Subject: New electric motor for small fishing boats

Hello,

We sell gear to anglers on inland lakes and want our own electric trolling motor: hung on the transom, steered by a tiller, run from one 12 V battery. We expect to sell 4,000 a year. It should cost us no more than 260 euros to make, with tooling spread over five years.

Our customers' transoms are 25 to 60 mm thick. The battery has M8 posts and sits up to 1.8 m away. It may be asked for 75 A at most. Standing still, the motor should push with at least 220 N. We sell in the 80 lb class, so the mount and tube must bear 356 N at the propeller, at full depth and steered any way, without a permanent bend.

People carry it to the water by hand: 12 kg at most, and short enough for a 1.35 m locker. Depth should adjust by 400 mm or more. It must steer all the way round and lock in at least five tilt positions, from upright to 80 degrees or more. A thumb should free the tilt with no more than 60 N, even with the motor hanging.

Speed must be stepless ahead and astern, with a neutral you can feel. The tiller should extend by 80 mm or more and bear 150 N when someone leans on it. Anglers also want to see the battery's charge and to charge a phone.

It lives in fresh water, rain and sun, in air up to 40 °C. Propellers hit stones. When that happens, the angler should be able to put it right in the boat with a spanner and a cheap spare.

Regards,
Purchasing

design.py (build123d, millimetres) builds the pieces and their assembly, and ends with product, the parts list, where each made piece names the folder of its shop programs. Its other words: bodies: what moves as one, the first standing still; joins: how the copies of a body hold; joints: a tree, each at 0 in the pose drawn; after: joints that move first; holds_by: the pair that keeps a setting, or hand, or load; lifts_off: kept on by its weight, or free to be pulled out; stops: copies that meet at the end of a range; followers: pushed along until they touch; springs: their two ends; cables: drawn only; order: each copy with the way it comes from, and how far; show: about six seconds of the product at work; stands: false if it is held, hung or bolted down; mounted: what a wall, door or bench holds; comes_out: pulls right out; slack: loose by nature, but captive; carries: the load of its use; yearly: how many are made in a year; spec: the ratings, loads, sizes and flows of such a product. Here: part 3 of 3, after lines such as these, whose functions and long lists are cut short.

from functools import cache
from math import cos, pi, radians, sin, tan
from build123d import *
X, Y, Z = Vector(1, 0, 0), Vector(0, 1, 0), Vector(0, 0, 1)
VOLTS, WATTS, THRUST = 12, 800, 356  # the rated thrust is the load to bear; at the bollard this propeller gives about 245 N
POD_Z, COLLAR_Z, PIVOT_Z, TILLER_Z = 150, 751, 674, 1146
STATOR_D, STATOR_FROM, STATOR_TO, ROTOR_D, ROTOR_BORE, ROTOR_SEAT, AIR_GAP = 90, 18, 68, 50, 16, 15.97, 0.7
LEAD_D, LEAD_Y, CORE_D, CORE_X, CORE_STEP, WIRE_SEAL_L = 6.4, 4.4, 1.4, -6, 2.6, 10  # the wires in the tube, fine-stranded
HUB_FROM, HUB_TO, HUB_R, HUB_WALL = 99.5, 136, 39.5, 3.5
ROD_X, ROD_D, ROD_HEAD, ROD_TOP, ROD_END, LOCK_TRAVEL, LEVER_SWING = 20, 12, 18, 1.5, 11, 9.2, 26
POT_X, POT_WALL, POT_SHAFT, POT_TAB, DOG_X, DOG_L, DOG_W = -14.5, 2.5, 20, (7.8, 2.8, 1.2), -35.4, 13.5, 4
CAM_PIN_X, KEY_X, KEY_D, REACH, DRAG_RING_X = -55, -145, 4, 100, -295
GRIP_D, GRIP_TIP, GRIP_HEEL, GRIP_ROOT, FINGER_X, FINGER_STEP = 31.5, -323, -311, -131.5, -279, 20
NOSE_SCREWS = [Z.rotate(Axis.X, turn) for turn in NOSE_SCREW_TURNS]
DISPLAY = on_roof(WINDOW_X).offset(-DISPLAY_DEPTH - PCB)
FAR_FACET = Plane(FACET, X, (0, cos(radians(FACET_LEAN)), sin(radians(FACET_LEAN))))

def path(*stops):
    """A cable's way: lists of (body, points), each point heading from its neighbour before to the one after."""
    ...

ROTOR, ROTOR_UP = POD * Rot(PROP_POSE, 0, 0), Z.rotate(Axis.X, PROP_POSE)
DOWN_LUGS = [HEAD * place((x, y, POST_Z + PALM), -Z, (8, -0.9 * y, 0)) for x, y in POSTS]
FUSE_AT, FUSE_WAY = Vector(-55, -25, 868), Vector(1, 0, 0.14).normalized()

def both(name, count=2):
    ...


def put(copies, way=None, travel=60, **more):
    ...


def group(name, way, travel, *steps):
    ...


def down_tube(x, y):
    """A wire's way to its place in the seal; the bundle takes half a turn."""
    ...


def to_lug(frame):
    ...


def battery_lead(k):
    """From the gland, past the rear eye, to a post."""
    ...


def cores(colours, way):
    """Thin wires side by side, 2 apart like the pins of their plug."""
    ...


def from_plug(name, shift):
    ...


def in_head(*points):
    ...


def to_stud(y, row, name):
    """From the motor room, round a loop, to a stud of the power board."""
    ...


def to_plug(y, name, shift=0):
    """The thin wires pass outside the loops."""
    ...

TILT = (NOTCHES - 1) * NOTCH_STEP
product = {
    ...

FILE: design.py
    "cables": [  # the battery leads (10 mm2, 105 C) are cut 2.1 m long; their hank, whose bights bend at 3 diameters or more, has fewer turns
        {"d": LEAD_D, "finish": "#c0281e plastic", "through": path(("leads", [FUSE_AT + FUSE_WAY * 37, (-11, -25, 886), (-22, -20, 912), (-56, -8, 955)]), ("motor", battery_lead(0)))},
        {"d": LEAD_D, "finish": "#c0281e plastic", "through": path(("leads", [FUSE_AT - FUSE_WAY * 37, (-97, -25, 872), (-86, -24, 905), (-75, -34, 951), (-86, -40, 1004), (-83, -32, 1024),
                                                                              (-78, -14, 1032), (-75, 4, 1024), (-75, 12, 1003), (-68, 2, 950), (-64, -8, 895)]))},
        {"d": LEAD_D, "finish": "black rubber", "through": path(
            ("leads", [(-90, -4, 1019), (-82, -2, 975), (-84, -6, 930), (-91, -8, 885), (-79, -9, 861), (-58, -9, 847), (-35, -9, 853), (-23, -12, 878), (-44, -20, 924), (-81, -25, 985),
                       (-97, -31, 1020), (-105, -21, 1036), (-112, -3, 1039), (-114, 13, 1029), (-109, 21, 1009), (-82, 16, 961), (-82, 15, 922), (-81, 14, 897), (-69, 13, 883), (-51, 11, 881),
                       (-37, 9, 892), (-34, 8, 911), (-60, 5, 966)]), ("motor", battery_lead(1)))},
        *[{"d": LEAD_D, "finish": finish, "through": path(("motor", [*to_lug(frame)[::-1], *down_tube(0, y), *to_stud(1.8 * y, 3, name)]))}
          for finish, frame, y, name in zip(("#c0281e plastic", "black rubber"), DOWN_LUGS, (LEAD_Y, -LEAD_Y), ("plus", "minus"))],
        *[{"d": 6, "finish": f"{colour} plastic", "through": path(("motor", [(STATOR_FROM - 10, y, POD_Z + 33), *to_stud(y, -3.2, phase)]))} for colour, y, phase in (("yellow", 8.5, "U"), ("green", 0, "V"), ("blue", -8.5, "W"))],
        {"d": 3, "finish": "grey plastic", "through": path(("motor", [(STATOR_FROM - 10, 4.2, POD_Z + 37.2), *to_plug(2.9, "hall")]))},  # the Hall sensors' five signal cores in one sheath
        *cores(("white", "black", "red"), lambda s: [*from_plug("head", s), *in_head((-34, s - 12, 22), (-14, s - 5, 19), (4, s, 4), (6, s, -16)), *down_tube(CORE_X, -s * CORE_STEP / 2), *to_plug(-0.75 * s - 2, "head", s)]),
        *cores(("red", "white", "black"), lambda s: [*from_plug("pot", s), *in_head((-34, s + 10, 24), (-15, s + 5, 20), (POT_X + 6, s + 2, 8.3))]),
        *cores(("red", "black"), lambda s: [*from_plug("usb", s), *in_head((-45, 17 + s, 19), (-31, 14 + s, 16), FAR_FACET.offset(-18).origin + X * s)]),
    ],
    "order": [
        put("Bracket-1"),
        *[step for k, way in ((1, -Y), (2, Y)) for step in (
            put(f"Clamp nut-{k}", way, 30), put(f"Clamp screw-{k}", -X, 80), put(f"Clamp pad-{k}", path=[[8, 0, 0], list(way * 40)]),
            put(f"Handle-{k}", -X, 30), put(f"Handle rivet-{k}", -Y, 20))],
        *group("swivel", X, 130, put("Carrier-1"), put("Bush-1", Z), put("Bush-2", -Z), put("Friction shoe-1", X, 30), put("Knob nut-1", -Y, 30), put("Lock spring-1", -X), put("Push rod-1", Z, 130)),
        put("Lock pin-1", -Y, 80), put("Lock screw-1", -Z, 20), put("Tilt lever-1", path=[[-30, 0, 0], [0, 0, 50]]), put("Pivot pin-1", -Y, 90), put("Pivot clip-1", X, 20),
        # Both bearings are pressed on the free shaft, with its other end on the anvil; a jig guides the spindle into the stator
        # The drive is built and tried as a unit; its leads are drawn forward through the bulkhead as it goes in, and the nose is shut last
        *group("lower unit", -Z, 600,
               put("Tube-1"), put("Wire seal-1", -Z, 20), put("Pod housing-1", -Z),
               *group("drive", X, 100, put("Tail cap-1"), put("Tail O-ring-1", -X, 20), put("Shaft seal-1", -X, 100), put("Shaft seal-2", -X, 100), put("Wave washer-1", -X, 100), put("Stator-1", -X, 70),
                      *group("spindle", -X, 150, put("Shaft-1"), put("Rotor key-1", ROTOR_UP, 10), put(["Bearing inner ring-2", "Bearing outer ring-2"], X, 90),
                             put("Rotor-1", -X, 110), put(["Bearing inner ring-1", "Bearing outer ring-1"], -X, 20))),
               put(both("Tail screw", 3), X, 70), put("Thermal pad-1", -X, 80),
               *group("controller", -X, 80, put("Power board-1"), put(both("Stud terminal", 5), -X, 20)), put(both("Board screw", 4), -X, 80),
               put(both("Cable lug", 5), -X, 80), put(both("Stud nut", 5), -X, 80),
               *group("nose", -X, 40, put("Nose cone-1"), put("Nose O-ring-1", X, 20)), *[put(screw, out, 20) for screw, out in zip(both("Nose screw"), NOSE_SCREWS)]),

        # Each knob comes from the mould with its bolt in it
        *group("collar", Z, 400, put("Depth collar-1"), put("Knob nut-2", -Z, 40),
               *group("small knob", X, 40, put("Depth bolt-1"), put("Depth knob-1", X, 45))),
        *group("large knob", X, 40, put("Steering bolt-1"), put("Steering knob-1", X, 90)),
        *group("shell", Z, 90, put("Lower shell-1"), put([*both("Post insert"), "Drag insert-1"], Z, 20), put("Cable gland-1", -Z, 20),
               *group("tiller", -X, 90, put("Tiller tube-1"), put("Thrust ring-1", X, 100), put("Drag ring-1", -X, 20), put("Sleeve-1", -X, 190), put("Key pin-1", Z, 30), put("Grip-1", -X, 190)),
               put("Throttle cam-1", path=[[13, 0, 0], [0, 0, 50]]), put("Cam pin-1", Z, 30), put(["Neutral plunger-1", "Neutral ball-1"], -Z, 40), put(["Drag screw-1", "Drag tip-1"], -Z, 20),
               *group("pot", Z, 40, put(["Potentiometer-1", "Potentiometer shaft-1"]), put("Potentiometer nut-1", -X, 30), put("Drive dog-1", -X, 20))),
        put(both("Head screw", 3), X, 30), put(["Cable lug-6", "Cable lug-7"], Z, 40), put(["Cable lug-8", "Cable lug-9"], Z, 40), put(both("Post screw"), Z, 40),
        *group("lid", Z, 60, put("Cover-1"), put("Window-1", Z, 20), put("Boost button-1", DISPLAY.z_dir, 20), put("USB socket-1", FAR_FACET.z_dir, 30),
               put("USB nut-1", -FAR_FACET.z_dir, 18), put("Display board-1", -Z), put(both("Display screw", 3), -DISPLAY.z_dir)),
        put(both("Cover screw", 4), -Z, 70),
        put("Shear pin-1", ROTOR_UP, 30), put("Propeller-1", X), put("Propeller washer-1", X, 30), put("Propeller nut-1", X, 30),
        put("Fuse holder-1", -Y), put(both("Ring terminal"), Y),
    ],
    "show": [
        {"light": True, "seconds": 0.3},
        {"move": {"reach": REACH}, "seconds": 0.7},
        {"move": {"throttle": 90, "propeller": 360}, "seconds": 0.8},
        {"move": {"propeller": 1440, "steer": 35}, "seconds": 1.2, "steady": True},
        {"move": {"propeller": 2160, "steer": 0, "throttle": 0, "reach": 0}, "seconds": 1.2},
        {"move": {"lever": LEVER_SWING}, "seconds": 0.4},
        {"move": {"tilt": TILT}, "seconds": 1.4},
        {"move": {"lever": 0}, "seconds": 0.4},
    ],
    "spec": {
        "volts": VOLTS, "watts": WATTS, "use": "outdoor, wet", "size": [None, None, 1200], "grams": 12000,  # the mass is an upper limit
        "loads": [{"on": "Propeller-1", "newtons": THRUST, "way": [-1, 0, 0], "at": [HUB_TO, 0, POD_Z]}, {"joint": "propeller", "newton_metres": 7},
                  {"on": "Grip-1", "newtons": 150, "way": [0, 0, -1], "at": [FINGER_X, 0, TILLER_Z]}, {"joint": "lever", "newtons": 150}],
        "work": [{"drive": "lever", "by": "hand", "out": "lock", "travel": 9}],
    },
    "carries": [{"on": ["Pod housing-1"], "newtons": THRUST, "way": [-1, 0, 0]}],
    "stands": False,
    "mounted": ["Bracket-1"],
}
